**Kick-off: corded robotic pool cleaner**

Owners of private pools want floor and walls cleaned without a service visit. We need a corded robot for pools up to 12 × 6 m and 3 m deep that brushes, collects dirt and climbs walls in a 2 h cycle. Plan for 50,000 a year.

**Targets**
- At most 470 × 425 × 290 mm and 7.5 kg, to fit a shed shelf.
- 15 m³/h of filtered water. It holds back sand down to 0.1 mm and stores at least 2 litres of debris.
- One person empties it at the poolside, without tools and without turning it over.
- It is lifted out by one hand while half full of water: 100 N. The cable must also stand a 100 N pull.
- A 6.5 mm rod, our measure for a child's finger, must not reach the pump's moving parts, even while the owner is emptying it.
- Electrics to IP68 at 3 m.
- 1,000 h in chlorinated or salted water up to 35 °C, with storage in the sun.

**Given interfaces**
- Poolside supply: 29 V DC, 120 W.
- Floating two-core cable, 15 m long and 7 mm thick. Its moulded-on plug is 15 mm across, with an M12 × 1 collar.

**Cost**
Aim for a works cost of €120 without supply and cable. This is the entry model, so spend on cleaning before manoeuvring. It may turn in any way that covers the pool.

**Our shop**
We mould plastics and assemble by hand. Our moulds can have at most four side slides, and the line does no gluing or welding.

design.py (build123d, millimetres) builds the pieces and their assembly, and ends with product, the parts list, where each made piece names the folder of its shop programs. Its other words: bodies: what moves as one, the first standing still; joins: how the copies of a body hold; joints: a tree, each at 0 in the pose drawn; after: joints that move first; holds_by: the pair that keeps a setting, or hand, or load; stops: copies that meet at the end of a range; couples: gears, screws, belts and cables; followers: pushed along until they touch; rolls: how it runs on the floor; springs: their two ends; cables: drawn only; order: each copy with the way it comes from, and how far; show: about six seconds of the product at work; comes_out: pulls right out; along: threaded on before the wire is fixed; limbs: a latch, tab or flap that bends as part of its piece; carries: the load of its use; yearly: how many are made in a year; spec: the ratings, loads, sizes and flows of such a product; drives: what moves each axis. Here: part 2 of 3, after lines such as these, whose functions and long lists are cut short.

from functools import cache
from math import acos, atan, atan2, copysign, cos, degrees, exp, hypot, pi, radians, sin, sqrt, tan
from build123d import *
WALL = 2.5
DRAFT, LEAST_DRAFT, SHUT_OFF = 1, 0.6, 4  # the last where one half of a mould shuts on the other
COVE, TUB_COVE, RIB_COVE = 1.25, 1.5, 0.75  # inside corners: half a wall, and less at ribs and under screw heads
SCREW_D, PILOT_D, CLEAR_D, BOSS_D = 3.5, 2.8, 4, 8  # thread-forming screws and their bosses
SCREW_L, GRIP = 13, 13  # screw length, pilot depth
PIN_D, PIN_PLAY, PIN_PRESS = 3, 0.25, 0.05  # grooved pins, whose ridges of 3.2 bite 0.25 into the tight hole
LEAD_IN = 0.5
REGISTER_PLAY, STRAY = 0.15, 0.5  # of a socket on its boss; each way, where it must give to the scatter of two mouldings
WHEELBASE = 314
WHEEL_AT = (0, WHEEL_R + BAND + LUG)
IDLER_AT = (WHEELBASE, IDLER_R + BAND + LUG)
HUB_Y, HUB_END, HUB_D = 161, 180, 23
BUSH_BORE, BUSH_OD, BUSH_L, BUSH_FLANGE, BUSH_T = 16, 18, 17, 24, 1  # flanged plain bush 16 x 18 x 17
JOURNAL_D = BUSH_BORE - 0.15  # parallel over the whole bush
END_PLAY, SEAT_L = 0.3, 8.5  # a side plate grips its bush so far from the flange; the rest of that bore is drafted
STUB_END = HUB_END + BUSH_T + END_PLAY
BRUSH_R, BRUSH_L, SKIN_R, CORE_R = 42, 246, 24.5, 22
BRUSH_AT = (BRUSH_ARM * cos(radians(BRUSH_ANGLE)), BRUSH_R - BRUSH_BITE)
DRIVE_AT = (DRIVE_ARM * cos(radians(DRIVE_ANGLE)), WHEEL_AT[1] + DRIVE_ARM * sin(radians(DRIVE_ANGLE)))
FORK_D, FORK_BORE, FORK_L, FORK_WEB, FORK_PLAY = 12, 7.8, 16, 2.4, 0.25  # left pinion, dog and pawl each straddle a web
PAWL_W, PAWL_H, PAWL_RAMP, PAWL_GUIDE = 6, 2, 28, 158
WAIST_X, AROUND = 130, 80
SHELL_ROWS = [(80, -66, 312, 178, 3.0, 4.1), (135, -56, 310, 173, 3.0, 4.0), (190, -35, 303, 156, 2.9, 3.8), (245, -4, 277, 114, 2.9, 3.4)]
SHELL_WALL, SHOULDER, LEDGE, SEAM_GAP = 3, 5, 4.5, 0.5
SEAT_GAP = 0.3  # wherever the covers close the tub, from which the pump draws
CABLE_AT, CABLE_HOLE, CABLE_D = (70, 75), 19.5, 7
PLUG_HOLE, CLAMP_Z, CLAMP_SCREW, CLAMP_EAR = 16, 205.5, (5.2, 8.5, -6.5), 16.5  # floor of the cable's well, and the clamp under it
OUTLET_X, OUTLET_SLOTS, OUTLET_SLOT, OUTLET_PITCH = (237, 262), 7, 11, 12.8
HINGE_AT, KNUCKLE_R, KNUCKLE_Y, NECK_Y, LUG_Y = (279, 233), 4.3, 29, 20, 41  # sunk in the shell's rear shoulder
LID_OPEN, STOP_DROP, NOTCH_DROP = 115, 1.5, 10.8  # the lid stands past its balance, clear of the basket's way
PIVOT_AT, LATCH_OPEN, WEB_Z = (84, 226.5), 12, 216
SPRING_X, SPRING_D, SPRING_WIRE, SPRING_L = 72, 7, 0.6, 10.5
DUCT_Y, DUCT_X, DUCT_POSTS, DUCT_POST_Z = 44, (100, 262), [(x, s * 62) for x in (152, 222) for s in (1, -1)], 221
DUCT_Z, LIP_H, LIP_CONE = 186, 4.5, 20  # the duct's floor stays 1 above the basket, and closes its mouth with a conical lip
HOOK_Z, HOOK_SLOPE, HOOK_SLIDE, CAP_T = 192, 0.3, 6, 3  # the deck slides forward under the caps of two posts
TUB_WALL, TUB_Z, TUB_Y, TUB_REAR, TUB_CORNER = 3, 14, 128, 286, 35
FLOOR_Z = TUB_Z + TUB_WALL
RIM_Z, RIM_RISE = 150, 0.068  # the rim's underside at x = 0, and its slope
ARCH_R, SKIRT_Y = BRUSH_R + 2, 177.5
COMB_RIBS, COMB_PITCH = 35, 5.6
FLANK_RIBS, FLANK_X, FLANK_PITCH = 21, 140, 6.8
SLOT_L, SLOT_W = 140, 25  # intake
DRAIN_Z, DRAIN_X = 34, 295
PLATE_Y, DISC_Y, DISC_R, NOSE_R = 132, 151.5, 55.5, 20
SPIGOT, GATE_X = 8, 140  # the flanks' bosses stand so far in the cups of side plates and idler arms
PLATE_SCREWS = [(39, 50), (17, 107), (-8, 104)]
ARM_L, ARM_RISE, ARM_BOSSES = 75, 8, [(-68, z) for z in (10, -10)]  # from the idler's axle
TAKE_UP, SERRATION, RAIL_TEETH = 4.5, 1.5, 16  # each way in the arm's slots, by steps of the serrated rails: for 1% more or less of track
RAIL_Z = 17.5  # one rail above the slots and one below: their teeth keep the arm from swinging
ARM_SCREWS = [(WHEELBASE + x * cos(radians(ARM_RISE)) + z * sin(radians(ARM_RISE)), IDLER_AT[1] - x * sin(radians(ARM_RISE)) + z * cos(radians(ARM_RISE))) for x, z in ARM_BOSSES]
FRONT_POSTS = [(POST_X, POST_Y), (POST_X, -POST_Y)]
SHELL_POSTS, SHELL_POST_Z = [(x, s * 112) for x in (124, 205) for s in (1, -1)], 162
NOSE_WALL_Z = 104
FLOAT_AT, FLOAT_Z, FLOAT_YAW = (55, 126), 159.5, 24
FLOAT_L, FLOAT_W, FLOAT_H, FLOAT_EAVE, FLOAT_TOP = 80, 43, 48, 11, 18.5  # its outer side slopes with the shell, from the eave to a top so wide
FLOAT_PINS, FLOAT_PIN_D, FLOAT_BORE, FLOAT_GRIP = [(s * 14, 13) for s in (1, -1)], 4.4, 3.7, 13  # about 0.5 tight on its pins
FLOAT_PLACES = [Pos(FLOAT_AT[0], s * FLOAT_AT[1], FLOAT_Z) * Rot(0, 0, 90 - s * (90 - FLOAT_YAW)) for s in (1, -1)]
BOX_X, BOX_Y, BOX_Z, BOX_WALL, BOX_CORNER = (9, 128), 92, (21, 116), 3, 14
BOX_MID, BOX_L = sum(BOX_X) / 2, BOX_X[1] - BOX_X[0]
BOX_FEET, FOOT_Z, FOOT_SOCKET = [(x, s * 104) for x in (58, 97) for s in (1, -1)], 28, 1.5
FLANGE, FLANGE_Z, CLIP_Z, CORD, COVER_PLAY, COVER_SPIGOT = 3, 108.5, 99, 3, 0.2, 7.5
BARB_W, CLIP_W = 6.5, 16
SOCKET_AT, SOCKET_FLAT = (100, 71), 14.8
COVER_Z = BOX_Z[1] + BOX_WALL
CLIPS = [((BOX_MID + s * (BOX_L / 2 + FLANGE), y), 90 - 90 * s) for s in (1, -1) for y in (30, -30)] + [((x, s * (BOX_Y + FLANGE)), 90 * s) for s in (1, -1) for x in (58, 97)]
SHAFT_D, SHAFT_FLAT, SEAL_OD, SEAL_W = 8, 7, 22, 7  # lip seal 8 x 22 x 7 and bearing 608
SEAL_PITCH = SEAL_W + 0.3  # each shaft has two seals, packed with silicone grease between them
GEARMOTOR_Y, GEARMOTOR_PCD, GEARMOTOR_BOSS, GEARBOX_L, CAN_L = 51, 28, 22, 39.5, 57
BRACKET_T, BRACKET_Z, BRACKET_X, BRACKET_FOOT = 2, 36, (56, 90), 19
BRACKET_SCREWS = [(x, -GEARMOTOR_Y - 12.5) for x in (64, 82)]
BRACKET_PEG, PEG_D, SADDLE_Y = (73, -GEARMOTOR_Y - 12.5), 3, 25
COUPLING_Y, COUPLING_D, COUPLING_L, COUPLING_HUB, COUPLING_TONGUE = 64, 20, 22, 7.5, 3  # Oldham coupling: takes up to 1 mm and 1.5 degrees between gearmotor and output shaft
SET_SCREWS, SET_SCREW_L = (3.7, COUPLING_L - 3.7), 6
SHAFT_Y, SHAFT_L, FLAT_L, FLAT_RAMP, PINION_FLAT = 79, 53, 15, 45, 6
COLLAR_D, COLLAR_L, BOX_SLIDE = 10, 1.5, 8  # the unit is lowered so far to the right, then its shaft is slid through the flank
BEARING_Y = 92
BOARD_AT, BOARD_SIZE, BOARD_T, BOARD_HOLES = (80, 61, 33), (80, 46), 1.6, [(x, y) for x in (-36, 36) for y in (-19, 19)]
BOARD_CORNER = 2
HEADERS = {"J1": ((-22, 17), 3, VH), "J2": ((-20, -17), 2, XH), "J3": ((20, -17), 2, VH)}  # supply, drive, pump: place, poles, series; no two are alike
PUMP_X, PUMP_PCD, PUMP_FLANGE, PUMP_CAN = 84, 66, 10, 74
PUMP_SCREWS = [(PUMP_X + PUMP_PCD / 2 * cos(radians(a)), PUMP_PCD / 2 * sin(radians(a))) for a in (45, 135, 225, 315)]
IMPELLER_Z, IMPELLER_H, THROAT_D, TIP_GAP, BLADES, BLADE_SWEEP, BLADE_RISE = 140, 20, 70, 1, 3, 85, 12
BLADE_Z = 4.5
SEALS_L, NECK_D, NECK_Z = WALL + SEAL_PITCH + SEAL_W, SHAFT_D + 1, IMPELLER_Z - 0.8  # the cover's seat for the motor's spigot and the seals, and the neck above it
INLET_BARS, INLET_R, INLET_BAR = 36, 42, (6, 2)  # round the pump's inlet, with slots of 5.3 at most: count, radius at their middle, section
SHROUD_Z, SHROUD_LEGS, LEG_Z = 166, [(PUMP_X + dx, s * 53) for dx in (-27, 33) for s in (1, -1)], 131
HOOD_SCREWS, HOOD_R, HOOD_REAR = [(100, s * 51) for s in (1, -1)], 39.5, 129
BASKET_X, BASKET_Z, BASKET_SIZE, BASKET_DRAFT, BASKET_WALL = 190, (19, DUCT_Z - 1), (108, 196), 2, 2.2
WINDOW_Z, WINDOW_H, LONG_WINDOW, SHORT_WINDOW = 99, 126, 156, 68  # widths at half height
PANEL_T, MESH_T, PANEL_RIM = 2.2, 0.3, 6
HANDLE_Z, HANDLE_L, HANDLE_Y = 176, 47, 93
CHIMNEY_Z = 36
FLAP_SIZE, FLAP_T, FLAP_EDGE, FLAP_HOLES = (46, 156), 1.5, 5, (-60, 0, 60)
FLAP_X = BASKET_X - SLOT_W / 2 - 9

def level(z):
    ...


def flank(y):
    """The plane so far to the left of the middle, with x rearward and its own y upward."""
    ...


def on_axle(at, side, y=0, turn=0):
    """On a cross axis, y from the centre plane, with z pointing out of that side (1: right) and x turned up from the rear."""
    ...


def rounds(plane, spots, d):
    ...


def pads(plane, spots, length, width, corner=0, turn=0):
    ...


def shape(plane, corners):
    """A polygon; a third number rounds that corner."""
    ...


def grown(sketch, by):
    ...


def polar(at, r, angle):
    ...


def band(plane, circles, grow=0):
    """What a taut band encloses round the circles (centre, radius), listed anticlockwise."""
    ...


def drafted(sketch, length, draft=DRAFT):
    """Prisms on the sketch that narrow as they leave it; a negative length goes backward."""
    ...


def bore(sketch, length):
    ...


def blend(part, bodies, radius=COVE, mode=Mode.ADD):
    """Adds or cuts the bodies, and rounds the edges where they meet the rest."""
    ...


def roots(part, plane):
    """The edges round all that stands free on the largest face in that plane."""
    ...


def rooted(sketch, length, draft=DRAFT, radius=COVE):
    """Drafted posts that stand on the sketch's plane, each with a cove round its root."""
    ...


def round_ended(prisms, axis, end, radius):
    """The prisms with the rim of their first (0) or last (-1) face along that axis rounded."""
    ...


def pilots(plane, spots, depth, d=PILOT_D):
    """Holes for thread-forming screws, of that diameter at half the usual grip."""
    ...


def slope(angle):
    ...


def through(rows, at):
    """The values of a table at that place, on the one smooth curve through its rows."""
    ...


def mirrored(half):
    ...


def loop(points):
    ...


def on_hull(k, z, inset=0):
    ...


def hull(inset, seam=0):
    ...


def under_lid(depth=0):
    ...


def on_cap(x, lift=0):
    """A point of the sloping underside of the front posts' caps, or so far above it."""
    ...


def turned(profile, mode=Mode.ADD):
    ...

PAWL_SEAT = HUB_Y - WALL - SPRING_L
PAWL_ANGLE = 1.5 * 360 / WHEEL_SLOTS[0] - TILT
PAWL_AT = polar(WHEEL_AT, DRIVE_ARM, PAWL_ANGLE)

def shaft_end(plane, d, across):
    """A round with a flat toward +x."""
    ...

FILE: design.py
def stub_axle(at):
    """Outside and hollow of a stub axle on the left flank."""
    place, shoulder = Pos(at[0], 0, at[1]) * Rot(90, 0, 0), HUB_Y - END_PLAY
    tip = JOURNAL_D / 2
    with BuildPart() as outside:
        turned([(0, PLATE_Y + 1), (14, PLATE_Y + 1), (14, PLATE_Y + WALL), (12.6, PLATE_Y + WALL, COVE), (12, shoulder), (tip, shoulder), (tip, STUB_END - LEAD_IN), (tip - LEAD_IN, STUB_END), (0, STUB_END)])
    with BuildPart() as hollow:
        boss = STUB_END - GRIP
        turned([(0, PLATE_Y - 5), (9.9, PLATE_Y - 5), (9.3, shoulder - 4.5, COVE), (5.3, shoulder - 2), (5.1, STUB_END - 3), (3.5, STUB_END - 3), (3.35, boss), (PILOT_D / 2 - 0.07, boss), (PILOT_D / 2 + 0.07, STUB_END + 1), (0, STUB_END + 1)])
    return place * outside.part, place * hollow.part


def pan(circles, top, grow=0):
    """A tray against the chassis' left flank, open outward: its hollow, or with grow its outside."""
    floor = PLATE_Y + WALL - grow
    return drafted(band(flank(top), circles, grow - WALL), floor - top)


def slots(plane, sockets, d):
    """Each socket: its place, its travel each way, the direction of that."""
    with BuildSketch(plane) as sketch:
        for at, travel, turn, wider in sockets:
            with Locations(at):
                SlotCenterToCenter(2 * travel, d + wider, turn) if travel else Circle((d + wider) / 2)
    return sketch.sketch


def heading(a, b):
    return degrees(atan2(b[1] - a[1], b[0] - a[0]))


# A round socket locates a side plate or the motor box, a slot that points at it sets its angle, and the others are clear
PLATE_SOCKETS = [(PLATE_SCREWS[0], 0, 0, 0), (PLATE_SCREWS[1], 0, 0, STRAY), (PLATE_SCREWS[2], STRAY, heading(PLATE_SCREWS[0], PLATE_SCREWS[2]), 0)]
FOOT_SOCKETS = [(BOX_FEET[0], STRAY, 90, STRAY), (BOX_FEET[1], 0, 0, 0), (BOX_FEET[2], STRAY, 90, STRAY), (BOX_FEET[3], STRAY, 0, 0)]
ARM_SOCKETS = [(at, TAKE_UP, 0, 0) for at in ARM_BOSSES]


def cups(sockets, grow=0):
    """Cups in a tray's floor that take the chassis' bosses: their hollow, or with grow their outside."""
    return drafted(slots(flank(PLATE_Y), sockets, BOSS_D + REGISTER_PLAY + 1.6 * grow), SPIGOT + grow, LEAST_DRAFT)


def screw_cups(sockets):
    """The screws go in from outside."""
    add(rooted(slots(flank(PLATE_Y + WALL), sockets, BOSS_D + 0.1 + 1.6 * WALL), SPIGOT, LEAST_DRAFT, RIB_COVE))
    add(cups(sockets), mode=Mode.SUBTRACT)
    bore(slots(flank(PLATE_Y + SPIGOT), sockets, CLEAR_D), WALL)


def serrated(count, width, back):
    """Two strips along the idler arm, from that y to teeth between arm and flank."""
    x0 = ARM_BOSSES[0][0] + SERRATION * (1 - count / 2)
    teeth = [(x0 + SERRATION * k / 2, -PLATE_Y + 0.3 + SERRATION / 2 * (k % 2)) for k in range(2 * count + 1)]
    return [Solid.extrude(shape(level(s * RAIL_Z - width / 2), [(teeth[0][0], -back), *teeth, (teeth[-1][0], -back)]).face(), (0, 0, width)) for s in (1, -1)]


CHEEK = [(BRUSH_AT, NOSE_R), (PLATE_SCREWS[0], 11), (DRIVE_AT, 16.8), (PLATE_SCREWS[1], 10.6), (PLATE_SCREWS[2], 11)]
NOSE_Y = BRUSH_L / 2 + 1.5


def side_plate(bushes):
    """The left cheek: the disc that closes the ring gear, the stub axle, and seats for the pinions' bushes."""
    axle, hollow = stub_axle(WHEEL_AT)
    with BuildPart() as disc:
        turned([(0, DISC_Y), (DISC_R, DISC_Y), (DISC_R, DISC_Y - 5, 1), (DISC_R - 2.2, DISC_Y - 5, 1), (DISC_R - 5.5, DISC_Y - WALL), (0, DISC_Y - WALL)])
    with BuildPart() as cove:  # between tray and disc; it runs out in the disc's rim
        extrude(rounds(flank(DISC_Y), [WHEEL_AT], 3 * DISC_R), -WALL)
        add(pan(CHEEK, DISC_Y, WALL))
        fillet(roots(cove, flank(DISC_Y - WALL)), COVE)
        extrude(rounds(flank(DISC_Y), [WHEEL_AT], 2 * (DISC_R - WALL)), -4, mode=Mode.INTERSECT)
    with BuildPart() as plate:
        add(Pos(WHEEL_AT[0], 0, WHEEL_AT[1]) * Rot(90, 0, 0) * disc.part)
        add(cove.part)
        add(pan(CHEEK, DISC_Y, WALL))
        add(drafted(rounds(flank(PLATE_Y + 1), [BRUSH_AT], 2 * NOSE_R - 1), NOSE_Y - PLATE_Y - 1, 3))
        add(round_ended(pan(CHEEK, DISC_Y), Axis.Y, -1, COVE), mode=Mode.SUBTRACT)
        add(round_ended(drafted(rounds(flank(PLATE_Y + WALL + COVE), [BRUSH_AT], 2 * (NOSE_R - WALL) - 0.9), NOSE_Y - PLATE_Y - COVE, 3), Axis.Y, -1, COVE), mode=Mode.SUBTRACT)
        add(axle)
        for at, floor in bushes:
            add(rooted(rounds(flank(floor + WALL), [at], HUB_D + 0.4), DISC_Y - floor - WALL, LEAST_DRAFT))
            add(drafted(rounds(flank(DISC_Y), [at], BUSH_OD + 2 * LEAD_IN), -LEAD_IN, 44), mode=Mode.SUBTRACT)
            bore(rounds(flank(DISC_Y), [at], BUSH_OD), -SEAT_L)
            add(drafted(rounds(flank(DISC_Y - SEAT_L - 24), [at], BUSH_OD + 48 * slope(LEAST_DRAFT)), 24, LEAST_DRAFT), mode=Mode.SUBTRACT)
        add(hollow, mode=Mode.SUBTRACT)
        screw_cups(PLATE_SOCKETS)
    return plate.part


def make_left_side_plate():
    return side_plate([(BRUSH_AT, NOSE_Y), (DRIVE_AT, PLATE_Y)])


def make_right_side_plate():
    guide = Plane(on_axle(PAWL_AT, 1, PAWL_GUIDE, PAWL_ANGLE))
    depth = PAWL_GUIDE - PLATE_Y - WALL
    with BuildPart() as plate:
        mirror(side_plate([(BRUSH_AT, NOSE_Y)]), Plane.XZ)
        add(rooted(rounds(guide.offset(-depth), [(0, 0)], FORK_D + 5.2), depth, LEAST_DRAFT))  # guide of the pawl, with the web that seats its spring
        add(drafted(rounds(guide, [(0, 0)], FORK_D + 0.6), -depth, LEAST_DRAFT), mode=Mode.SUBTRACT)
        add(drafted(pads(guide.offset(-depth), [(0, 0)], FORK_D + 2, FORK_WEB + 0.1), PAWL_SEAT - PLATE_Y - WALL, LEAST_DRAFT))
    return plate.part


ARM_PLACES = [Pos(WHEELBASE, 0, IDLER_AT[1]) * Rot(0, ARM_RISE, 0) * Rot(turn, 0, 0) for turn in (0, 180)]
ARM = [((-ARM_L, -13.5), 8), ((0, 0), 19), ((-ARM_L, 13.5), 8)]


def make_idler_arm():
    axle, hollow = stub_axle((0, 0))
    with BuildPart() as arm:
        add(pan(ARM, DISC_Y, WALL))
        add(round_ended(pan(ARM, DISC_Y), Axis.Y, -1, COVE), mode=Mode.SUBTRACT)
        add(axle)
        add(hollow, mode=Mode.SUBTRACT)
        screw_cups(ARM_SOCKETS)
        add(serrated(RAIL_TEETH, 4, PLATE_Y + 1))
    return arm.part


# Chassis

def tub_side(z, inset=0):
    return TUB_Y + (z - TUB_Z) * slope(DRAFT) - inset


def tub_body(inset=0, top=200):
    half, rear, corner = tub_side(top, inset), tub_side(top, inset) + TUB_REAR - TUB_Y, tub_side(top, inset) - TUB_Y + TUB_CORNER
    return drafted(shape(level(top), mirrored([(-110, half), (rear, half, corner)])), TUB_Z + inset - top)[0]


def arch(grow=0):
    """The room of the brush under the nose."""
    (x, z), r = BRUSH_AT, ARCH_R + grow
    return Solid.extrude(shape(flank(-200), [(-130, -20), (x + r + 1, -20), (x + r - 0.8, z + r, r - 0.5), (-130, z + r)]).face(), (0, -400, 0))


def above_rim(lift=0):
    """The rim rises to the rear, and a little to each side for draft."""
    section = shape(Plane.YZ.offset(-150), [(y, RIM_Z - 150 * RIM_RISE + lift + h) for y, h in ((-220, 1.6), (-125, 0), (125, 0), (220, 1.6), (220, 150), (-220, 150))])
    return Solid.extrude(section.face(), (520, 0, 520 * RIM_RISE))


def tub_room():
    with BuildPart() as room:
        add(tub_body(TUB_WALL))
        add(arch(TUB_WALL), mode=Mode.SUBTRACT)
        fillet((room.edges(Select.NEW) + room.faces().sort_by(Axis.Z)[0].edges()).filter_by_position(Axis.X, -100, TUB_REAR), TUB_COVE)
    return room.part


def tall_posts(grow=0):
    """Posts for shell and deck, cored from below: their hollow, or with grow their outside."""
    def cones(spots, z0, z1, d):
        return drafted(rounds(level(z0 + grow / 2), spots, d + 2 * grow + 2 * (z1 - z0) * slope(DRAFT)), z1 - z0 + grow / 2 + grow / 5)

    lift = CAP_T * grow / WALL
    over_caps = Solid.extrude(shape(flank(-100), [on_cap(-20, lift), on_cap(10, lift), (10, 230), (-20, 230)]).face(), (0, -200, 0))
    return cones(SHELL_POSTS, TUB_Z, SHELL_POST_Z - GRIP - 2, 9.5) + [post - over_caps for post in cones(FRONT_POSTS, BRUSH_AT[1] + ARCH_R - 8, HOOK_Z + 4, 9)]


def float_pins():
    """Two on the rim for each float, which sits on their tips."""
    spots = [(place * Pos(*at)).position for place in FLOAT_PLACES for at in FLOAT_PINS]
    pins = [drafted(rounds(level(z), [(p.X, p.Y)], FLOAT_PIN_D), FLOAT_Z + FLOAT_GRIP - z)[0] for p in spots for z in [RIM_Z + RIM_RISE * p.X + WALL / 2]]
    return round_ended(pins, Axis.Z, -1, 2 * LEAD_IN)


def hook_slots():
    return drafted(pads(level(HOOK_Z + 8), [(x + 6.4, y) for x, y in FRONT_POSTS], 11, 5.4), -15.5, SHUT_OFF)


def nose_wall():
    """The wall above the brush that closes the tub against the shell."""
    def rises(foot, top, height=NOSE_WALL_Z):
        rings = [(SHELL_WALL + SEAT_GAP + inset, z) for inset, z in ((foot, root - 1), (top, height))]
        return Solid.make_loft([loop([Vector(p.X, p.Y, z) for k in range(AROUND) for p in [on_hull(k, NOSE_WALL_Z, inset)]]) for inset, z in rings], ruled=True)

    half, root = tub_side(NOSE_WALL_Z, TUB_WALL - 0.5), BRUSH_AT[1] + ARCH_R + TUB_WALL
    with BuildPart() as wall:
        add(rises(-0.2, 0.05) - rises(2.5, 2.25))
        add(rises(1, 1, root) - rises(4.2, 4.2, root))
        add(Solid.make_box(80, 2 * half, 60, Plane((-80, -half, 70))), mode=Mode.INTERSECT)
        fillet(wall.edges().filter_by_position(Axis.Z, root - 0.1, root + 0.1).sort_by(Axis.X)[0], COVE)
    return wall.part


def skirt_line(side, drop=0):
    """The skirt that sweeps out over the lower run of the track, up to its guide pegs."""
    return [(side * (TUB_Y - 1), 36 - 1.1 * drop), (side * (TUB_Y + 20), 26.5 - drop, 40), (side * (SKIRT_Y - 3 - drop * 0.75), 24 - drop, 7 - drop), (side * (SKIRT_Y - drop), TUB_Z - 1.5)]


def skirt_tail(side, drop=0):
    return [(side * (TUB_Y - 16), 27.2 - drop), skirt_line(side, drop)[1][:2], *skirt_line(side, drop)[2:]]


SKIRT_X = (DISC_R + 7, WHEELBASE - ARM_L - 10, 274)


def comb(z):
    """The lip above the brush: what is cut from its edge, and the fine ribs that stand there."""
    front, _, half, full, _ = through(SHELL_ROWS, z)
    ys = [COMB_PITCH * (k - (COMB_RIBS - 1) / 2) for k in range(COMB_RIBS)]
    spots = [(WAIST_X - (WAIST_X - front) * (1 - abs(y / half) ** full) ** (1 / full), y) for y in ys]
    edge = shape(level(z - 1), [(-80, ys[0]), *((x + 5, y) for x, y in spots), (-80, ys[-1])])
    rib = [(1.5, 0.9), (1.5, -0.4), (3, -4), (7, -4), (11, 1.5), (7, 6), (2.6, 5.5)]
    return edge, [Solid.extrude(shape(flank(-y - 1.1), [(x + u, z + v) for u, v in rib]).face(), (0, -2.2, 0)) for x, y in spots]


def flank_ribs(side):
    """The fine upright ribs on the rear flank, which run on round the corner."""
    ribs, centre = [], TUB_REAR - TUB_CORNER
    for k in range(FLANK_RIBS):
        x, ends = FLANK_X + k * FLANK_PITCH, []
        for z in (100 - 0.17 * (x - FLANK_X), RIM_Z + RIM_RISE * x + 1):
            r = tub_side(z) - TUB_Y + TUB_CORNER
            out, inside = (TUB_Y - TUB_CORNER + sqrt(q * q - max(x - centre, 0) ** 2) for q in (r + 2.2, r - 1.8))
            ends.append(((side * inside, z), (side * out, z)))
        ribs.append(Solid.extrude(shape(Plane.YZ.offset(x - 1.1), [*ends[0], *ends[1][::-1]]).face(), (2.2, 0, 0)))
    return ribs


DRAIN_SCREW_Z = DRAIN_Z + BASKET_X - FLAP_X


def drain_windows(length):
    return drafted(pads(Plane.YZ.offset(DRAIN_X), [(20 * k, DRAIN_Z) for k in range(-3, 4)], 18, SLOT_W, 2), -length)


def make_chassis():
    nose = BRUSH_AT[1] + ARCH_R
    edge, ribs = comb(nose)
    with BuildPart() as beyond_shell:
        extrude(pads(level(nose - 3), [(WAIST_X, 0)], 560, 460), 130)
        add(hull(SHELL_WALL + SEAT_GAP, AROUND // 2), mode=Mode.SUBTRACT)
    with BuildPart() as tub:
        add(tub_body())
        fillet(tub.faces().sort_by(Axis.Z)[0].edges().sort_by(Axis.X)[1:], TUB_COVE + TUB_WALL)
        add(above_rim())
        fillet(tub.edges(Select.NEW).filter_by_position(Axis.X, -100, 2 * TUB_REAR), TUB_COVE)
        add(above_rim(WALL), mode=Mode.SUBTRACT)
        blend(tub, float_pins(), RIB_COVE)
        for s in (1, -1):
            for line, x0, x1 in ((skirt_line, *SKIRT_X[:2]), (skirt_tail, *SKIRT_X[1:])):
                extrude(shape(Plane.YZ.offset(x0), line(s) + line(s, WALL)[::-1]), x1 - x0)
                fillet(tub.edges(Select.NEW).filter_by(lambda edge: edge.bounding_box().size.X > 10 and abs(edge.center().Y) < PLATE_Y), TUB_COVE)
            add(flank_ribs(s))
            side = Plane((0, s * PLATE_Y, 0), (1, 0, 0), (0, -s, 0))
            spots = [(x, s * z) for x, z in PLATE_SCREWS + ARM_SCREWS]
            extrude(rounds(side, spots[:len(PLATE_SCREWS)], BOSS_D + 2.4), 4.5)
            add(drafted(rounds(side.offset(5), spots, BOSS_D + 0.1), -SPIGOT - 5, LEAST_DRAFT))
            pilots(side.offset(-SPIGOT), spots, 12)
        add([place * rail for place in ARM_PLACES for rail in serrated(RAIL_TEETH, 2.6, TUB_Y - 3)])
        seat = Plane.YZ.offset(TUB_REAR - 1)  # seat of the drain flap
        blend(tub, drafted(pads(seat, [(0, DRAIN_Z)], SLOT_L + 3.4, SLOT_W + 5.4, 4), DRAIN_X - TUB_REAR + 1), RIB_COVE)
        add(drafted(rounds(seat, [(y, DRAIN_SCREW_Z) for y in FLAP_HOLES], BOSS_D + 0.3), DRAIN_X - TUB_REAR + 1))
        add(tub_room(), mode=Mode.SUBTRACT)
        add(tall_posts(WALL))
        fillet(tub.edges(Select.NEW).filter_by_position(Axis.Z, FLOOR_Z + 1, RIM_Z), COVE)
        add(arch(), mode=Mode.SUBTRACT)
        add(drafted(rounds(level(SHELL_POST_Z - GRIP), SHELL_POSTS, BOSS_D + 0.4), GRIP))
        add(drafted(rounds(level(FLOOR_Z - 1), BOX_FEET, BOSS_D + 0.4), FOOT_Z - FLOOR_Z + 1))  # floor bosses, collar and ribs
        add(drafted(pads(level(FLOOR_Z - 1), [(BASKET_X, 0)], SLOT_W + 4.4, SLOT_L + 4.4, 6), 9))
        fillet(roots(tub, level(FLOOR_Z)), COVE)
        extrude(pads(level(FLOOR_Z - 1), [(BASKET_X + s * 36, 0) for s in (1, -1)], 2, 170), BASKET_Z[0] - FLOOR_Z + 1)
        add(drafted(pads(level(FLOOR_Z - 1), [(76, y) for y in (-60, -20, 20, 60)], 100, 2), 4))
        for x, y in SHELL_POSTS:
            z0, z1 = FLOOR_Z - 1, SHELL_POST_Z - GRIP - 5
            web = [((x - t, copysign(abs(y) + 6, y), z), (x + t, copysign(abs(y) + 6, y), z), (x + t, copysign(tub_side(z, 1.5), y), z), (x - t, copysign(tub_side(z, 1.5), y), z)) for z, t in ((z0, 1.8), (z1, 0.6))]
            add(Solid.make_loft([Wire.make_polygon(w) for w in web], ruled=True))
            fillet(tub.edges(Select.NEW).filter_by(lambda edge: edge.length > 100), RIB_COVE)
        add(drafted(rounds(level(TUB_Z), [(GATE_X, 0)], 6.2), -2, 3))  # stub of the sprue
        add(tall_posts(), mode=Mode.SUBTRACT)
        add(drafted(pads(level(TUB_Z), [(BASKET_X, 0)], SLOT_W, SLOT_L, 4), 14), mode=Mode.SUBTRACT)
        add(drain_windows(14), mode=Mode.SUBTRACT)
        bore(rounds(flank(TUB_Y - 8), [DRIVE_AT], 15.5), 12)
        pilots(Plane.YZ.offset(DRAIN_X), [(y, DRAIN_SCREW_Z) for y in FLAP_HOLES], -14)
        pilots(level(SHELL_POST_Z), SHELL_POSTS, -GRIP - 4)
        add(hook_slots(), mode=Mode.SUBTRACT)
        pilots(level(FOOT_Z), BOX_FEET, -11.8)
        bore(edge, TUB_WALL + 2)
        add(beyond_shell.part, mode=Mode.SUBTRACT)
        add(nose_wall())
        add(ribs)
    return tub.part


# Motor unit

def box_plan(z, grow=0):
    return pads(level(z), [(BOX_MID, 0)], BOX_L + 2 * grow, 2 * (BOX_Y + grow), BOX_CORNER + grow)


def box_body(inset=0):
    """The box without its fittings; its lower front edge is stepped back over the brush."""
    with BuildPart() as body:
        add(drafted(box_plan(BOX_Z[1], -inset), BOX_Z[0] + inset - BOX_Z[1]))
        bore(shape(flank(-120), [(-10, 0), (28.5 + inset, 0), (27.5 + inset, 53 + inset * 0.3), (-10, 113 + inset * 1.9)]), 240)
        lower = body.edges(Select.NEW) + body.faces().sort_by(Axis.Z)[0].edges()
        fillet(lower.filter_by(lambda edge: edge.bounding_box().size.Y < 2 * BOX_Y - 40 or edge.center().Z < BOX_Z[0] + 5), TUB_COVE + BOX_WALL - inset)  # all lower edges but the step's upper one
    return body.part


def output_axis(y):
    return Plane((DRIVE_AT[0], -y, DRIVE_AT[1]), (1, 0, 0), (0, -1, 0))


def on_clips(part):
    return [Pos(*at) * Rot(0, 0, turn) * part for at, turn in CLIPS]


def over_barb(x0, x1, width):
    """A prism that stands at the height of a barb's underside, and widens upward."""
    return drafted(pads(level(CLIP_Z), [((x0 + x1) / 2, 0)], x1 - x0, width), COVER_Z + 1 - CLIP_Z, -SHUT_OFF)[0]


def clip_window():
    return over_barb(0.1, 1.7, BARB_W + 1)


GROOVE_W, GROOVE_H, BACKING = 0.8 * CORD, 5, 1.3
BOARD_POSTS = [(BOARD_AT[0] + x, BOARD_AT[1] + y) for x, y in BOARD_HOLES]
BOSS_END = BEARING_Y + 3 * SEAL_PITCH + 0.6
REST_Z = BOX_Z[1] - PUMP_FLANGE - PUMP_CAN - 0.8


def saddle():
    """The rib that carries the rear of the gearmotor."""
    x, z = DRIVE_AT
    with BuildPart() as rib:
        add(drafted(pads(level(BOX_Z[0]), [(x - 8, SADDLE_Y)], 44, 3.2), z - 9 - BOX_Z[0], LEAST_DRAFT))
        bore(rounds(flank(-SADDLE_Y - 5), [DRIVE_AT], 36.2), 10)
    return rib.part

def make_motor_box():
    floor, top = BOX_Z[0] + BOX_WALL, BOX_Z[1]
    with BuildPart() as barb:  # on a rib under the flange
        extrude(shape(flank(-BARB_W), [(-3.5, CLIP_Z), (1, CLIP_Z), (1, CLIP_Z + 1), (0, CLIP_Z + 4.5), (0, FLANGE_Z), (-3.5, FLANGE_Z)]), 2 * BARB_W)
        add(over_barb(-5, 5, BARB_W), mode=Mode.INTERSECT)
    with BuildPart() as box:
        add(box_body())
        add(drafted(box_plan(FLANGE_Z, FLANGE), top - FLANGE_Z, LEAST_DRAFT))
        fillet(roots(box, level(FLANGE_Z)), RIB_COVE)
        add(on_clips(barb.part))
        blend(box, drafted(rounds(output_axis(BOX_Y - 3), [(0, 0)], SEAL_OD + 7), BOSS_END - BOX_Y + 3), TUB_COVE)
        blend(box, drafted(pads(level(FOOT_Z + BOX_WALL), [(x, y - copysign(6, y)) for x, y in BOX_FEET], 12.6, 25.6, 5), -BOX_WALL - FOOT_SOCKET), RIB_COVE)
        add(box_body(BOX_WALL), mode=Mode.SUBTRACT)
        add(drafted(box_plan(top, GROOVE_W - BOX_WALL - COVER_PLAY), -GROOVE_H, LEAST_DRAFT), mode=Mode.SUBTRACT)
        add(drafted(box_plan(top, GROOVE_W - BOX_WALL + 0.7), -1.8, 30), mode=Mode.SUBTRACT)  # leads the O-ring in
        add(rooted(rounds(level(floor), BRACKET_SCREWS, BOSS_D + 0.4), BRACKET_Z - floor, radius=RIB_COVE))
        add(rooted(rounds(level(floor), [BRACKET_PEG], PEG_D + 2 * (BRACKET_Z - floor) * slope(LEAST_DRAFT)), BRACKET_Z + 4 - floor, LEAST_DRAFT, RIB_COVE))
        blend(box, saddle() & box_body(1), RIB_COVE)
        add(rooted(rounds(level(floor), BOARD_POSTS, 6.8), BOARD_AT[2] - floor, radius=RIB_COVE))
        add(rooted(rounds(level(floor), [(PUMP_X, 0)], 48), REST_Z - floor, radius=RIB_COVE))  # in deep water the cover bears on the floor through the pump motor
        add(round_ended(drafted(rounds(level(REST_Z), [(PUMP_X, 0)], 43.5), floor - REST_Z), Axis.Z, 0, RIB_COVE), mode=Mode.SUBTRACT)
        pilots(level(BRACKET_Z), BRACKET_SCREWS, floor - BRACKET_Z)
        pilots(level(BOARD_AT[2]), BOARD_POSTS, floor - BOARD_AT[2], 2.3)
        bore(slots(level(FOOT_Z), FOOT_SOCKETS, CLEAR_D), BOX_WALL)
        bore(slots(level(FOOT_Z), FOOT_SOCKETS, BOSS_D + REGISTER_PLAY), -FOOT_SOCKET)  # the chassis' bosses locate the feet beside the shaft
        bore(rounds(output_axis(BEARING_Y), [(0, 0)], SEAL_OD), 30)
        add(drafted(rounds(output_axis(BOSS_END), [(0, 0)], SEAL_OD + 0.8), -1, 21.8), mode=Mode.SUBTRACT)
        bore(rounds(output_axis(BEARING_Y), [(0, 0)], 18), -6)
    return box.part


def make_box_cover():
    top, seals = BOX_Z[1], SEALS_L
    bar = rooted(pads(level(COVER_Z), [(INLET_R, 0)], *INLET_BAR, 0.6), NECK_Z - COVER_Z, LEAST_DRAFT, RIB_COVE)[0]
    with BuildPart() as clip:
        add(drafted(pads(level(top), [(0.9, 0)], 1.6, CLIP_W), CLIP_Z - 3 - top, LEAST_DRAFT))
        extrude(pads(level(top), [(0.6, 0)], 2.2, CLIP_W), BOX_WALL)
    with BuildPart() as cover:
        extrude(box_plan(top, FLANGE), BOX_WALL)
        add(drafted(box_plan(top, -BOX_WALL - COVER_PLAY), -COVER_SPIGOT))
        chamfer(cover.faces().sort_by(Axis.Z)[0].edges(), 2 * LEAD_IN)
        add(drafted(box_plan(top, GROOVE_W - BOX_WALL - 2 * COVER_PLAY), -BACKING))  # pushes the O-ring past the box's lead-in
        add(round_ended(drafted(box_plan(top - COVER_SPIGOT, -BOX_WALL - 2.4), COVER_SPIGOT), Axis.Z, -1, RIB_COVE), mode=Mode.SUBTRACT)
        add(on_clips(clip.part))
        add(on_clips(clip_window()), mode=Mode.SUBTRACT)
        add(rooted(rounds(level(COVER_Z), [(PUMP_X, 0)], SEAL_OD + 6), top + seals + WALL - COVER_Z, radius=TUB_COVE))
        add(rooted(rounds(level(top + seals + WALL), [(PUMP_X, 0)], NECK_D + 4.3), NECK_Z - top - seals - WALL, radius=RIB_COVE))  # a neck up to the impeller's hub, which flings silt off it
        add(rooted(rounds(level(COVER_Z), PUMP_SCREWS + SHROUD_LEGS, BOSS_D + 0.4), LEG_Z - COVER_Z, radius=RIB_COVE))
        extrude(pads(level(COVER_Z), [(x, 0) for x in (22, 40)], 2, 160), 3)
        add([Pos(PUMP_X, 0) * Rot(0, 0, 360 * (k + 0.5) / INLET_BARS) * bar for k in range(INLET_BARS)])  # they keep fingers from the impeller's underside while the basket is out
        bore(rounds(level(top), [(PUMP_X, 0)], SEAL_OD), seals)
        add(drafted(rounds(level(top), [(PUMP_X, 0)], SEAL_OD + 0.8), 1, 21.8), mode=Mode.SUBTRACT)
        bore(rounds(level(top), [(PUMP_X, 0)], NECK_D), 30)
        pilots(level(top), PUMP_SCREWS, 12)
        pilots(level(LEG_Z), SHROUD_LEGS, -12)
        bore(shaft_end(Plane((*SOCKET_AT, top)), 16.2, SOCKET_FLAT + 0.2), BOX_WALL)  # its flat keeps the socket from turning
    return cover.part


def make_box_o_ring():
    """Stretched 3% onto the cover's spigot, with which it goes into the box."""
    path = box_plan(BOX_Z[1] - (GROOVE_H + BACKING) / 2, GROOVE_W / 2 - BOX_WALL - COVER_PLAY).wire()
    with BuildPart() as ring:
        sweep(rounds(Plane(path @ 0, z_dir=path % 0), [(0, 0)], CORD), path)
    return ring.part


GEARMOTOR_SCREWS = [polar(DRIVE_AT, GEARMOTOR_PCD / 2, a) for a in (45, 135, 225, 315)]
BRACKET_BEND = 2
BRACKET_PLATE = [(DRIVE_AT[0] - 18, DRIVE_AT[1] + 18, 12), (DRIVE_AT[0] - 18, DRIVE_AT[1] - 18, 17), (BRACKET_X[0] - 10, DRIVE_AT[1] - 18, 6), (BRACKET_X[0], DRIVE_AT[1] - 34, 6), (BRACKET_X[0], BRACKET_Z + BRACKET_T + BRACKET_BEND),
                 (BRACKET_X[1], BRACKET_Z + BRACKET_T + BRACKET_BEND), (BRACKET_X[1], DRIVE_AT[1] - 28, 6), (DRIVE_AT[0] + 20, DRIVE_AT[1] + 18, 10)]


def motor_seat(plane=Plane.XY):
    """The hole that centres the gearmotor, with four slots for its screws."""
    with BuildSketch(plane) as sketch:
        with Locations(DRIVE_AT):
            Circle(GEARMOTOR_BOSS / 2 + 0.05)
            for turn in (45, 135):
                SlotCenterToCenter(GEARMOTOR_PCD, 3.2, rotation=turn)
    return sketch.sketch


def make_motor_bracket():
    y, z, t, r = -GEARMOTOR_Y, BRACKET_Z, BRACKET_T, BRACKET_BEND
    with BuildPart() as bracket:
        extrude(shape(Plane.YZ.offset(BRACKET_X[0]), [(y, z + 8), (y, z, r + t), (y - BRACKET_FOOT, z), (y - BRACKET_FOOT, z + t), (y - t, z + t, r), (y - t, z + 8)]), BRACKET_X[1] - BRACKET_X[0])
        fillet(bracket.faces().sort_by(Axis.Y)[0].edges().filter_by(Axis.Z), 2)
        extrude(shape(flank(GEARMOTOR_Y), BRACKET_PLATE), t)
        bore(motor_seat(flank(GEARMOTOR_Y)), t)
        bore(rounds(level(z), BRACKET_SCREWS, CLEAR_D), t)
        bore(rounds(level(z), [BRACKET_PEG], PEG_D + 0.15), t)
    return bracket.part


COLLAR_AT = BEARING_Y + SEAL_W - SHAFT_Y
HUB_FLAT_L = COUPLING_HUB + 0.5
RELIEF_D, RELIEF_W = 7.6, 0.9  # the bearing seat is ground out into it


def make_output_shaft():
    """The pinion's flat ends in a ramp, so that the seals pass over it."""
    r, collar, flat, step, relief = SHAFT_D / 2, COLLAR_D / 2, PINION_FLAT - SHAFT_D / 2, SHAFT_L - FLAT_L, COLLAR_AT - RELIEF_W
    with BuildPart() as shaft:
        turned([(0, 0), (r - 0.3, 0), (r, 0.3), (r, relief), (RELIEF_D / 2, relief), (RELIEF_D / 2, COLLAR_AT), (collar, COLLAR_AT), (collar, COLLAR_AT + COLLAR_L), (r, COLLAR_AT + COLLAR_L, 0.4), (r, SHAFT_L - 2), (r - 0.7, SHAFT_L), (0, SHAFT_L)])
        bore(shape(flank(-10), [(flat, SHAFT_L), (flat, step), (flat + 3, step - 3 / slope(FLAT_RAMP)), (flat + 3, SHAFT_L)]), 20)
        bore(pads(level(0), [(SHAFT_FLAT, 0)], SHAFT_D, 20), HUB_FLAT_L)
    return shaft.part


def header_pins(header):
    (x, y), poles, (pitch, _, _) = HEADERS[header]
    return [(x + pitch * (k - (poles - 1) / 2), y) for k in range(poles)]


def make_control_board():
    with BuildPart() as board:
        extrude(pads(Plane.XY, [(0, 0)], *BOARD_SIZE, BOARD_CORNER), BOARD_T)
        for header, (_, _, (_, hole, _)) in HEADERS.items():
            bore(rounds(Plane.XY, header_pins(header), hole), BOARD_T)
        bore(rounds(Plane.XY, BOARD_HOLES, 3.2), BOARD_T)
    return board.part


def blade(low, high, inner, outer):
    """A helical blade between two heights above its leading edge."""
    return helical(Wire.make_polygon([(inner, 0, low), (outer, 0, low), (outer, 0, high), (inner, 0, high)]))


def under_blade(inner, outer):
    """The room under the middle of a blade, a little longer than it; its end and rim lean out downward."""
    low, high = -14, 1.2
    spread = (high - low) * slope(SHUT_OFF)
    return helical(Wire.make_polygon([(inner, -spread, low), (outer + spread, -spread, low), (outer, 0, high), (inner, 0, high)]), 0.01)


def helical(section, overrun=0):
    steps = [k / 8 * (1 + 2 * overrun) - overrun for k in range(9)]
    return Solid.make_loft([Pos(0, 0, BLADE_Z + BLADE_RISE * u) * Rot(0, 0, -BLADE_SWEEP * u) * section for u in steps])


def make_impeller():
    with BuildPart() as impeller:
        turned([(0, 0), (6.4, 0), (6.5, BLADE_Z), (6.2, IMPELLER_H + WALL, 1.5), (0, IMPELLER_H + WALL)])
        root = drafted(rounds(level(IMPELLER_H), [(0, 0)], 13.5), BLADE_Z - 1 - IMPELLER_H, LEAST_DRAFT)[0] & under_blade(5.5, 9)  # drafted the other way under each blade
        add([Rot(0, 0, 360 * k / BLADES) * root for k in range(BLADES)])
        add([Rot(0, 0, 360 * k / BLADES) * blade(0, 2.4, 5, THROAT_D / 2 - TIP_GAP) for k in range(BLADES)])
        add(drafted(shaft_end(Plane.XY, 6.42, 5.42), IMPELLER_H + 0.2, LEAST_DRAFT), mode=Mode.SUBTRACT)
        bore(rounds(Plane.XY, [(0, 0)], 3.4), 30)
    return impeller.part


def make_shroud():
    r, top, mouth = THROAT_D / 2, SHROUD_Z + WALL, IMPELLER_Z + 3
    with BuildPart() as throat:
        turned([(0, mouth), (r + 1.6, mouth), (r, mouth + 2.5, 4), (r + 0.25, top), (0, top)])
    with BuildPart() as shroud:
        extrude(pads(level(SHROUD_Z), [((PUMP_X - 40 + HOOD_REAR + 0.5) / 2, 0)], HOOD_REAR + 40.5 - PUMP_X, 123, 7), WALL)
        add(drafted(rounds(level(SHROUD_Z), [(PUMP_X, 0)], THROAT_D + 6), mouth - SHROUD_Z, LEAST_DRAFT))
        add(drafted(rounds(level(SHROUD_Z), SHROUD_LEGS, 14), LEG_Z - SHROUD_Z))
        add(drafted(rounds(level(SHROUD_Z), HOOD_SCREWS, BOSS_D), -10))
        fillet(roots(shroud, level(SHROUD_Z)), COVE)
        add(Pos(PUMP_X, 0) * throat.part, mode=Mode.SUBTRACT)
        add(round_ended(drafted(rounds(level(top), SHROUD_LEGS, 9.6), LEG_Z + WALL - top), Axis.Z, 0, RIB_COVE), mode=Mode.SUBTRACT)
        bore(rounds(level(LEG_Z), SHROUD_LEGS, CLEAR_D), WALL)
        pilots(level(top), HOOD_SCREWS, -14)
    return shroud.part


MOUTH_X, MOUTH_Z, ROOF_SLOPE = DUCT_X[0] + WALL + 0.7, 211, 0.6
GUARD_BARS, GUARD_PITCH = 11, 7


def roof(x, inset=0):
    return x, MOUTH_Z + 1 - SEAT_GAP + ROOF_SLOPE * (x - MOUTH_X) - inset * hypot(1, ROOF_SLOPE)


def hood_body(inset=0):
    """The impeller cover's body: round in front, with a roof that rises to the duct's front wall."""
    half = DUCT_Y - inset
    with BuildPart() as body:
        add(drafted(shape(level(SHROUD_Z + WALL), mirrored([(PUMP_X - HOOD_R + inset, half, HOOD_R - inset), (HOOD_REAR - inset, half, 3 - inset / 2)])), 48))
        bore(shape(flank(-60), [roof(30, inset), roof(140, inset), (140, 260), (30, 260)]), 120)
        fillet(body.edges(Select.NEW).filter_by(lambda edge: edge.bounding_box().min.X < MOUTH_X), 3.3 - inset)
    return body.part


def hood_mouth(drop=0):
    return shape(flank(-60), [(MOUTH_X - (240 - MOUTH_Z) * slope(SHUT_OFF), 240), (MOUTH_X + (5 + drop) * slope(SHUT_OFF), MOUTH_Z - 5 - drop), (HOOD_REAR - 4, DUCT_Z - SEAT_GAP - drop), (150, DUCT_Z - SEAT_GAP - drop), (150, 240)])


def make_impeller_cover():
    z, sill = SHROUD_Z + WALL, DUCT_Z - 6
    guard = Solid.extrude(shape(flank(-60), [roof(MOUTH_X - 4, 1.5), (HOOD_REAR - 5, sill), (HOOD_REAR - 1.4, sill), (HOOD_REAR - 1.4, sill + 20), roof(MOUTH_X + 1, 1)]).face(), (0, -120, 0))
    bars = drafted(pads(level(MOUTH_Z + 2), [(MOUTH_X + 10, GUARD_PITCH * (k - (GUARD_BARS - 1) / 2)) for k in range(GUARD_BARS)], 40, 2.1), -35, LEAST_DRAFT)
    with BuildPart() as hood:
        add(hood_body())
        extrude(pads(level(z), [(x, y - copysign(4, y)) for x, y in HOOD_SCREWS], 12, 20, 4), WALL)
        fillet(hood.edges(Select.NEW).filter_by_position(Axis.Z, z + 1, z + 4), COVE)
        add(hood_body(2.2), mode=Mode.SUBTRACT)
        add([guard & bar for bar in bars])  # they keep fingers from the impeller while the lid is open
        bore(hood_mouth(), 120)
        bore(rounds(level(z), HOOD_SCREWS, CLEAR_D), WALL)
    return hood.part


def duct_profile(inset=0):
    """The passage from the side: over the impeller cover's mouth, along the basket and up to the grille."""
    floor, rear = DUCT_Z, BASKET_X + BASKET_SIZE[0] / 2 + 1
    return [(DUCT_X[0] + inset, 275), (DUCT_X[0] + inset + 0.7, MOUTH_Z + 1), (DUCT_X[0] + inset + 0.7, floor + inset), (rear - inset * 0.7, floor + inset), (DUCT_X[1] + 2 - inset, 216 + inset * 0.3), (DUCT_X[1] + 2.8 - inset, 275)]


def duct_posts(grow=0):
    return drafted(rounds(level(DUCT_Z), DUCT_POSTS, 9.8 + 2 * grow), DUCT_POST_Z - WALL + grow - DUCT_Z)


def duct_room(profile):
    taper = shape(Plane.YZ.offset(60), [(-DUCT_Y + 0.2, 170), (DUCT_Y - 0.2, 170), (DUCT_Y + 1, 280), (-DUCT_Y - 1, 280)])
    return Solid.extrude(shape(flank(-60), profile).face(), (0, -120, 0)) & Solid.extrude(taper.face(), (240, 0, 0))


def under_front_wall():
    """The room under the duct's front wall; it widens downward."""
    x, top, half = DUCT_X[0] + 1.6, MOUTH_Z + 1, 1.8
    foot = half + (top - 190) * slope(SHUT_OFF)
    return Solid.extrude(shape(flank(-DUCT_Y - 1), [(x - foot, 190), (x + foot, 190), (x + half, top), (x - half, top)]).face(), (0, -2 * DUCT_Y - 2, 0))


def duct_mouth():
    """The way in, under the front wall."""
    return under_front_wall() & drafted(pads(level(190), [(DUCT_X[0], 0)], 20, 2 * DUCT_Y + 0.9), 30, LEAST_DRAFT)[0]


def knuckle_tail():
    """The tail's corners with the lid shut; when it is open, their first edge lies level under the shell's stops."""
    corners = [(0, -STOP_DROP), (-12.8, -STOP_DROP), (-11.3, -6.1), (-6, -6.1), (0, -KNUCKLE_R + 0.1)]
    return [polar(HINGE_AT, hypot(u, v), degrees(atan2(v, u)) + LID_OPEN) for u, v in corners]


def knuckle():
    x, z = HINGE_AT
    with BuildPart() as part:
        extrude(rounds(flank(-KNUCKLE_Y), [HINGE_AT], 2 * KNUCKLE_R), 2 * KNUCKLE_Y)
        extrude(shape(flank(-KNUCKLE_Y), knuckle_tail()), 2 * KNUCKLE_Y)
        extrude(pads(level(z + 4), [((DUCT_X[1] + 1 + x) / 2, 0)], x - DUCT_X[1] - 1, 2 * NECK_Y), -WALL)
        add(drafted(pads(level(z + 2), [(x - 6.5, s * y) for y in (OUTLET_PITCH / 2, NECK_Y - 2) for s in (1, -1)], 18.6, 3.8), -7, LEAST_DRAFT))
        bore(rounds(flank(-KNUCKLE_Y), [HINGE_AT], PIN_D - PIN_PRESS), 2 * KNUCKLE_Y)
    return part.part


def outlet_vanes():
    """Under the grille's bars; they take the knuckle's moment into the duct's floor."""
    x, top = DUCT_X[1], HINGE_AT[1] + 4
    side = Solid.extrude(shape(flank(-60), [(x - 17, 190), (x + 0.6, 215), (x + 1, top), (x - 9, top)]).face(), (0, -120, 0))
    return [side & plate for plate in drafted(pads(level(185), [(x - 10, OUTLET_PITCH * k) for k in (-1.5, -0.5, 0.5, 1.5)], 40, 2.9), 55, LEAST_DRAFT)]


def basket_lip():
    mouth = pads(level(DUCT_Z), [(BASKET_X, 0)], *(size - 2 * BASKET_WALL for size in BASKET_SIZE), 10 - BASKET_WALL)
    with BuildPart() as lip:
        add(drafted(grown(mouth, 0.2), -LIP_H, LIP_CONE))
        add(round_ended(drafted(grown(Pos(0, 0, -LIP_H) * mouth, -2.5), LIP_H), Axis.Z, -1, RIB_COVE), mode=Mode.SUBTRACT)
    return lip.part


def make_lid_duct():
    floor, (px, pz), sill = DUCT_Z, PIVOT_AT, HOOD_REAR + 1
    side = [(px - 4, pz + 3.8, 3), (px - 4, pz - 4, 3), (DUCT_X[0] - 2, WEB_Z - 3), (DUCT_X[0], MOUTH_Z - 8), (sill - 8, floor), *duct_profile()[3:], (DUCT_X[0] - 3, 275), (DUCT_X[0] - 3, pz + 4.4)]
    with BuildPart() as passage:
        add(duct_room(duct_profile(WALL)))
        fillet(passage.edges().filter_by(lambda edge: edge.center().X > sill and edge.center().Z < 270), COVE)
        blend(passage, outlet_vanes(), RIB_COVE, Mode.SUBTRACT)
    with BuildPart() as duct:
        extrude(shape(flank(-60), side), 120)
        extrude(shape(Plane.YZ.offset(60), [(-DUCT_Y - 3.4, 170), (DUCT_Y + 3.4, 170), (DUCT_Y + 2.2, 280), (-DUCT_Y - 2.2, 280)]), 240, mode=Mode.INTERSECT)
        extrude(pads(level(floor), [(BASKET_X, 0)], BASKET_SIZE[0] + 2, BASKET_SIZE[1] + 2, 12), WALL)  # closes the basket
        fillet(duct.edges(Select.NEW).filter_by(Axis.X).group_by(Axis.Z)[-1], COVE)
        add(passage.part, mode=Mode.SUBTRACT)
        add(duct_room([(70, 175), (sill, 175), (sill, MOUTH_Z + 1), (DUCT_X[0], MOUTH_Z + 1), (DUCT_X[0] + 0.8, 278), (70, 278)]), mode=Mode.SUBTRACT)
        add(duct_mouth(), mode=Mode.SUBTRACT)
        add(under_lid(WALL + SEAT_GAP / 2), mode=Mode.INTERSECT)
        blend(duct, knuckle(), RIB_COVE)
        add(basket_lip())
        add(rooted(rounds(level(floor + WALL), DUCT_POSTS, 9.7 + 2 * WALL), DUCT_POST_Z - floor - WALL))
        add(round_ended(duct_posts(), Axis.Z, -1, RIB_COVE), mode=Mode.SUBTRACT)
        bore(rounds(level(DUCT_POST_Z), DUCT_POSTS, CLEAR_D), -WALL)
        bore(rounds(flank(-60), [PIVOT_AT], PIN_D + PIN_PLAY), 120)
    return duct.part


def make_latch_spring():
    with BuildPart() as spring:
        turned([(SPRING_D / 2 - SPRING_WIRE, 0), (SPRING_D / 2, 0), (SPRING_D / 2, SPRING_L), (SPRING_D / 2 - SPRING_WIRE, SPRING_L)])
    return spring.part


def make_cable_clamp():
    """One of two like halves, on +x of the cable: two ribs bite 0.5 into the jacket, and the flange is screwed under the deck."""
    (seat, y, z), r, neck = CLAMP_SCREW, CABLE_D / 2 + 0.1, PLUG_HOLE / 2 - 0.2
    ribs = [point for h in (-9, -4) for point in ((r, h - 0.9), (r - 0.6, h - 0.2), (r - 0.6, h + 0.2), (r, h + 0.9))]
    with BuildPart() as half:
        turned([(0, -12), (r + 2.4, -12), (r + 2.4, -WALL), (neck, -WALL), (neck, 7), (neck - LEAD_IN, 8), (0, 8)])
        extrude(pads(level(-WALL), [(0, 0)], 16.8, 2 * CLAMP_EAR + 9, 7), WALL)
        bore(rounds(level(-WALL), [(0, CLAMP_EAR), (0, -CLAMP_EAR)], CLEAR_D), WALL)
        bore(pads(level(-20), [(-10, 0)], 20, 50), 40)
        extrude(pads(Plane.YZ, [(0, z + 2.5)], 2 * y, 5), seat - 1)
        add(drafted(rounds(Plane.YZ, [(y, z)], BOSS_D + 0.6), seat))
        add(drafted(rounds(Plane.YZ, [(-y, z)], BOSS_D + 0.6), SCREW_L - seat + 2.2))
        turned([(0, -12), (r + 0.4, -12), (r, -11.4), *ribs, (r, 1), (r + 2.2, 8), (0, 8)], Mode.SUBTRACT)
        bore(rounds(Plane.YZ, [(y, z)], CLEAR_D), seat)
        pilots(Plane.YZ, [(-y, z)], SCREW_L - seat + 0.7)
    return half.part


def make_float():
    """Its y points outward; the shell above it keeps it on its pins."""
    outer, ridge = FLOAT_W / 2, FLOAT_TOP - FLOAT_W / 2
    with BuildPart() as block:
        add(drafted(pads(level(0), [(0, 0)], FLOAT_L, FLOAT_W, 5), FLOAT_H, 1.5))
        bore(shape(Plane.YZ.offset(-FLOAT_L / 2), [(outer, FLOAT_EAVE), (outer, FLOAT_H), (ridge, FLOAT_H)]), FLOAT_L)
        add(drafted(rounds(level(0), FLOAT_PINS, FLOAT_BORE), FLOAT_GRIP), mode=Mode.SUBTRACT)
    return block.part


# Basket

def basket_body(inset=0):
    (z0, z1), (length, width) = BASKET_Z, BASKET_SIZE
    return drafted(pads(level(z1), [(BASKET_X, 0)], length - 2 * inset, width - 2 * inset, 10 - inset), z0 + inset - z1, BASKET_DRAFT)[0]


def wall_plane(turn):
    """The inside of a wall at the window's middle, z outward: turn 0 is the rear wall, 90 the right one."""
    reach = BASKET_SIZE[turn // 90 % 2] / 2 - BASKET_WALL - (BASKET_Z[1] - WINDOW_Z) * slope(BASKET_DRAFT)
    return Plane(Pos(BASKET_X, 0, WINDOW_Z) * Rot(0, 0, turn + 90) * Pos(0, -reach) * Rot(90 + BASKET_DRAFT, 0, 0))


def window_corners(width, grow=0):
    h, lean = WINDOW_H / 2 + grow, WINDOW_H / 2 * slope(BASKET_DRAFT)
    w, r = width / 2 + grow, max(3 + grow, 1)
    return [(-w + lean, -h, r), (w - lean, -h, r), (w + lean, h, r), (-w - lean, h, r)]


def window(plane, width, grow=0):
    return shape(plane, window_corners(width, grow))


WINDOWS = [(0, LONG_WINDOW), (180, LONG_WINDOW), (90, SHORT_WINDOW), (270, SHORT_WINDOW)]


def make_basket():
    floor, rest = BASKET_Z[0] + BASKET_WALL, HANDLE_Z - 4
    with BuildPart() as basket:
        add(basket_body())
        add(basket_body(BASKET_WALL), mode=Mode.SUBTRACT)
        add(drafted(pads(level(floor - 1), [(BASKET_X, 0)], SLOT_W + 10, SLOT_L + 10, 8), CHIMNEY_Z - floor + 1))
        add(drafted(rounds(level(floor - 1), [(FLAP_X, y) for y in FLAP_HOLES], BOSS_D - 0.2), CHIMNEY_Z - floor + 1))
        add(drafted(pads(level(floor - 1), [(FLAP_X + 3.5, y) for y in FLAP_HOLES], 4, 7), CHIMNEY_Z - floor + 1))
        for sx in (1, -1):
            for sy in (1, -1):  # corner ribs, which the folded handle lies on
                corners = [(BASKET_X + sx * 42, floor - 1, 1.7), (BASKET_X + sx * 43.5, rest, 0.6)]
                outer = [BASKET_X + sx * (BASKET_SIZE[0] / 2 - 1.2 - (BASKET_Z[1] - z) * slope(BASKET_DRAFT)) for _, z, _ in corners]
                y = sy * (LONG_WINDOW / 2 + 8)
                add(Solid.make_loft([Wire.make_polygon([(x, y - t, z), (out, y - t, z), (out, y + t, z), (x, y + t, z)]) for (x, z, t), out in zip(corners, outer)], ruled=True))
        add(drafted(pads(level(BASKET_Z[0]), [(BASKET_X, 0)], SLOT_W + 5, SLOT_L + 5, 6), CHIMNEY_Z - BASKET_Z[0]), mode=Mode.SUBTRACT)
        pilots(level(CHIMNEY_Z), [(FLAP_X, y) for y in FLAP_HOLES], floor - CHIMNEY_Z)
        for turn, width in WINDOWS:
            add(drafted(window(wall_plane(turn).offset(BASKET_WALL + 0.5), width, 0.15), -BASKET_WALL - 1, BASKET_DRAFT + 1), mode=Mode.SUBTRACT)
        bore(rounds(flank(-110), [(BASKET_X, HANDLE_Z)], PIN_D + PIN_PLAY), 220)
    return basket.part


def make_basket_handle():
    """About its pivots, folded toward +x."""
    with BuildPart() as handle:
        bail = [(-4.5, HANDLE_Y, 2), (HANDLE_L, HANDLE_Y, 7), (HANDLE_L, -HANDLE_Y, 7), (-4.5, -HANDLE_Y, 2), (-4.5, 8 - HANDLE_Y, 2), (HANDLE_L - 12, 8 - HANDLE_Y, 6), (HANDLE_L - 12, HANDLE_Y - 8, 6), (-4.5, HANDLE_Y - 8, 2)]
        outline = shape(level(0), bail)
        for way in (1, -1):
            add(drafted(outline, 4 * way))
            add(drafted(grown(shape(level(4 * way), bail), -2.1), -2.9 * way, LEAST_DRAFT), mode=Mode.SUBTRACT)
        for s in (1, -1):
            extrude(rounds(flank(s * (HANDLE_Y - 2.7) - 4.8), [(0, 0)], 7), 9.6)
        bore(rounds(flank(-110), [(0, 0)], PIN_D - PIN_PRESS), 220)
    return handle.part


def barb_spots(width):
    return [(sx * width / 4, sy) for sx in (1, -1) for sy in (1, -1)]


def barb_windows(width, further=0):
    """Where the mould reaches through the flange to the barbs."""
    return drafted(pads(level(-PANEL_T), [(x, s * (WINDOW_H / 2 + 0.85)) for x, s in barb_spots(width)], 9.2, 2.2), PANEL_T + BASKET_WALL + 0.05 + further)


def filter_mesh(width):
    with BuildPart() as mesh:
        extrude(window(level(-PANEL_T), width, -2), MESH_T)
    return mesh.part


def filter_frame(width, bays):
    """A flange inside the wall, a rim that enters the window, four barbs, and bars that back the mesh."""
    edge = WINDOW_H / 2
    with BuildPart() as frame:
        extrude(window(level(-PANEL_T), width, 4), PANEL_T)
        extrude(window(level(0), width, -0.15), BASKET_WALL)
        bore(window(level(0), width, -2.15), BASKET_WALL)
        bore(window(level(-PANEL_T), width, -PANEL_RIM), PANEL_T)
        extrude(pads(level(-PANEL_T), [(width * (k / bays - 0.5), 0) for k in range(1, bays)], 2.4, WINDOW_H - 8), PANEL_T)
        extrude(pads(level(-PANEL_T), [(0, s * WINDOW_H / 6) for s in (1, -1)], width - 7, 2.4), PANEL_T)
        for x, s in barb_spots(width):
            barb = [(edge - 1.6, 1), (edge - 0.15, 1), (edge - 0.15, BASKET_WALL + 0.05), (edge + 0.8, BASKET_WALL + 0.05), (edge + 0.8, BASKET_WALL + 0.6), (edge - 0.5, BASKET_WALL + 2.6), (edge - 1.5, BASKET_WALL + 2.6)]
            extrude(shape(Plane.YZ.offset(x - 4), [(s * y, z) for y, z in barb]), 8)
        add(barb_windows(width), mode=Mode.SUBTRACT)
        add(filter_mesh(width), mode=Mode.SUBTRACT)
    return frame.part


def make_long_filter_frame():
    return filter_frame(LONG_WINDOW, 4)


def make_short_filter_frame():
    return filter_frame(SHORT_WINDOW, 2)


def make_long_mesh():
    return filter_mesh(LONG_WINDOW)


def make_short_mesh():
    return filter_mesh(SHORT_WINDOW)


def make_flap():
    """Its screws lie along y; it reaches over the opening toward +x."""
    with BuildPart() as flap:
        extrude(pads(level(0), [(FLAP_SIZE[0] / 2 - FLAP_EDGE, 0)], *FLAP_SIZE, 5), FLAP_T)
        bore(rounds(level(0), [(0, y) for y in FLAP_HOLES], CLEAR_D), FLAP_T)
    return flap.part


def make_flap_strip():
    with BuildPart() as strip:
        extrude(pads(level(0), [(0, 0)], 2 * FLAP_EDGE, FLAP_SIZE[1] - 6, 4), WALL)
        bore(rounds(level(0), [(0, y) for y in FLAP_HOLES], CLEAR_D), WALL)
    return strip.part


# Bought parts

def pan_head_screw(d, length, head, height, point):
    with BuildPart() as screw:
        turned([(0, -length), (d / 2 - point * 0.5 if point > 1 else d / 2 - point, -length), (d / 2, point - length), (d / 2, 0), (head / 2, 0), (head / 2, height * 0.55), (head * 0.33, height), (0, height)])
        for turn in (0, 90):
            bore(pads(level(height), [(0, 0)], d, d / 4, turn=turn), -height * 0.6)
    return screw.part


def make_screw(length=SCREW_L):
    return pan_head_screw(SCREW_D, length, 6.6, 2.9, 2.8)


def make_board_screw():
    return pan_head_screw(2.9, 9.5, 5.5, 2.4, 2.3)


def make_machine_screw():
    return pan_head_screw(3, 8, 5.6, 2.4, 0.36)


def make_set_screw():
    with BuildPart() as screw:
        turned([(0, -SET_SCREW_L), (1.5, -SET_SCREW_L), (2, 0.5 - SET_SCREW_L), (2, 0), (0, 0)])
        with BuildSketch():
            RegularPolygon(1, 6, major_radius=False)
        extrude(amount=-1.6, mode=Mode.SUBTRACT)
    return screw.part


def ring(inner, outer, height):
    with BuildPart() as part:
        turned([(inner / 2, 0), (outer / 2, 0), (outer / 2, height), (inner / 2, height)])
    return part.part


def make_pin(length):
    # The grooves on its leading half are left off
    with BuildPart() as pin:
        extrude(rounds(level(0), [(0, 0)], PIN_D), length)
        chamfer(pin.edges().filter_by(GeomType.CIRCLE), 0.3)
    return pin.part


def make_handle_pin():
    """ISO 8746; its head bears on z = 0. The grooves are left off."""
    with BuildPart() as pin:
        turned([(0, -12), (PIN_D / 2 - 0.3, -12), (PIN_D / 2, -11), (PIN_D / 2, 0), (2.6, 0), (2.6, 1.8, 1.6), (0, 1.8)])
    return pin.part


def make_bush():
    with BuildPart() as bush:
        turned([(BUSH_BORE / 2, BUSH_T - BUSH_L), (BUSH_OD / 2 - 0.45, BUSH_T - BUSH_L), (BUSH_OD / 2, BUSH_T - BUSH_L + 0.8), (BUSH_OD / 2, 0), (BUSH_FLANGE / 2, 0), (BUSH_FLANGE / 2, BUSH_T), (BUSH_BORE / 2 + 0.3, BUSH_T), (BUSH_BORE / 2, BUSH_T - 0.3)])
    return bush.part
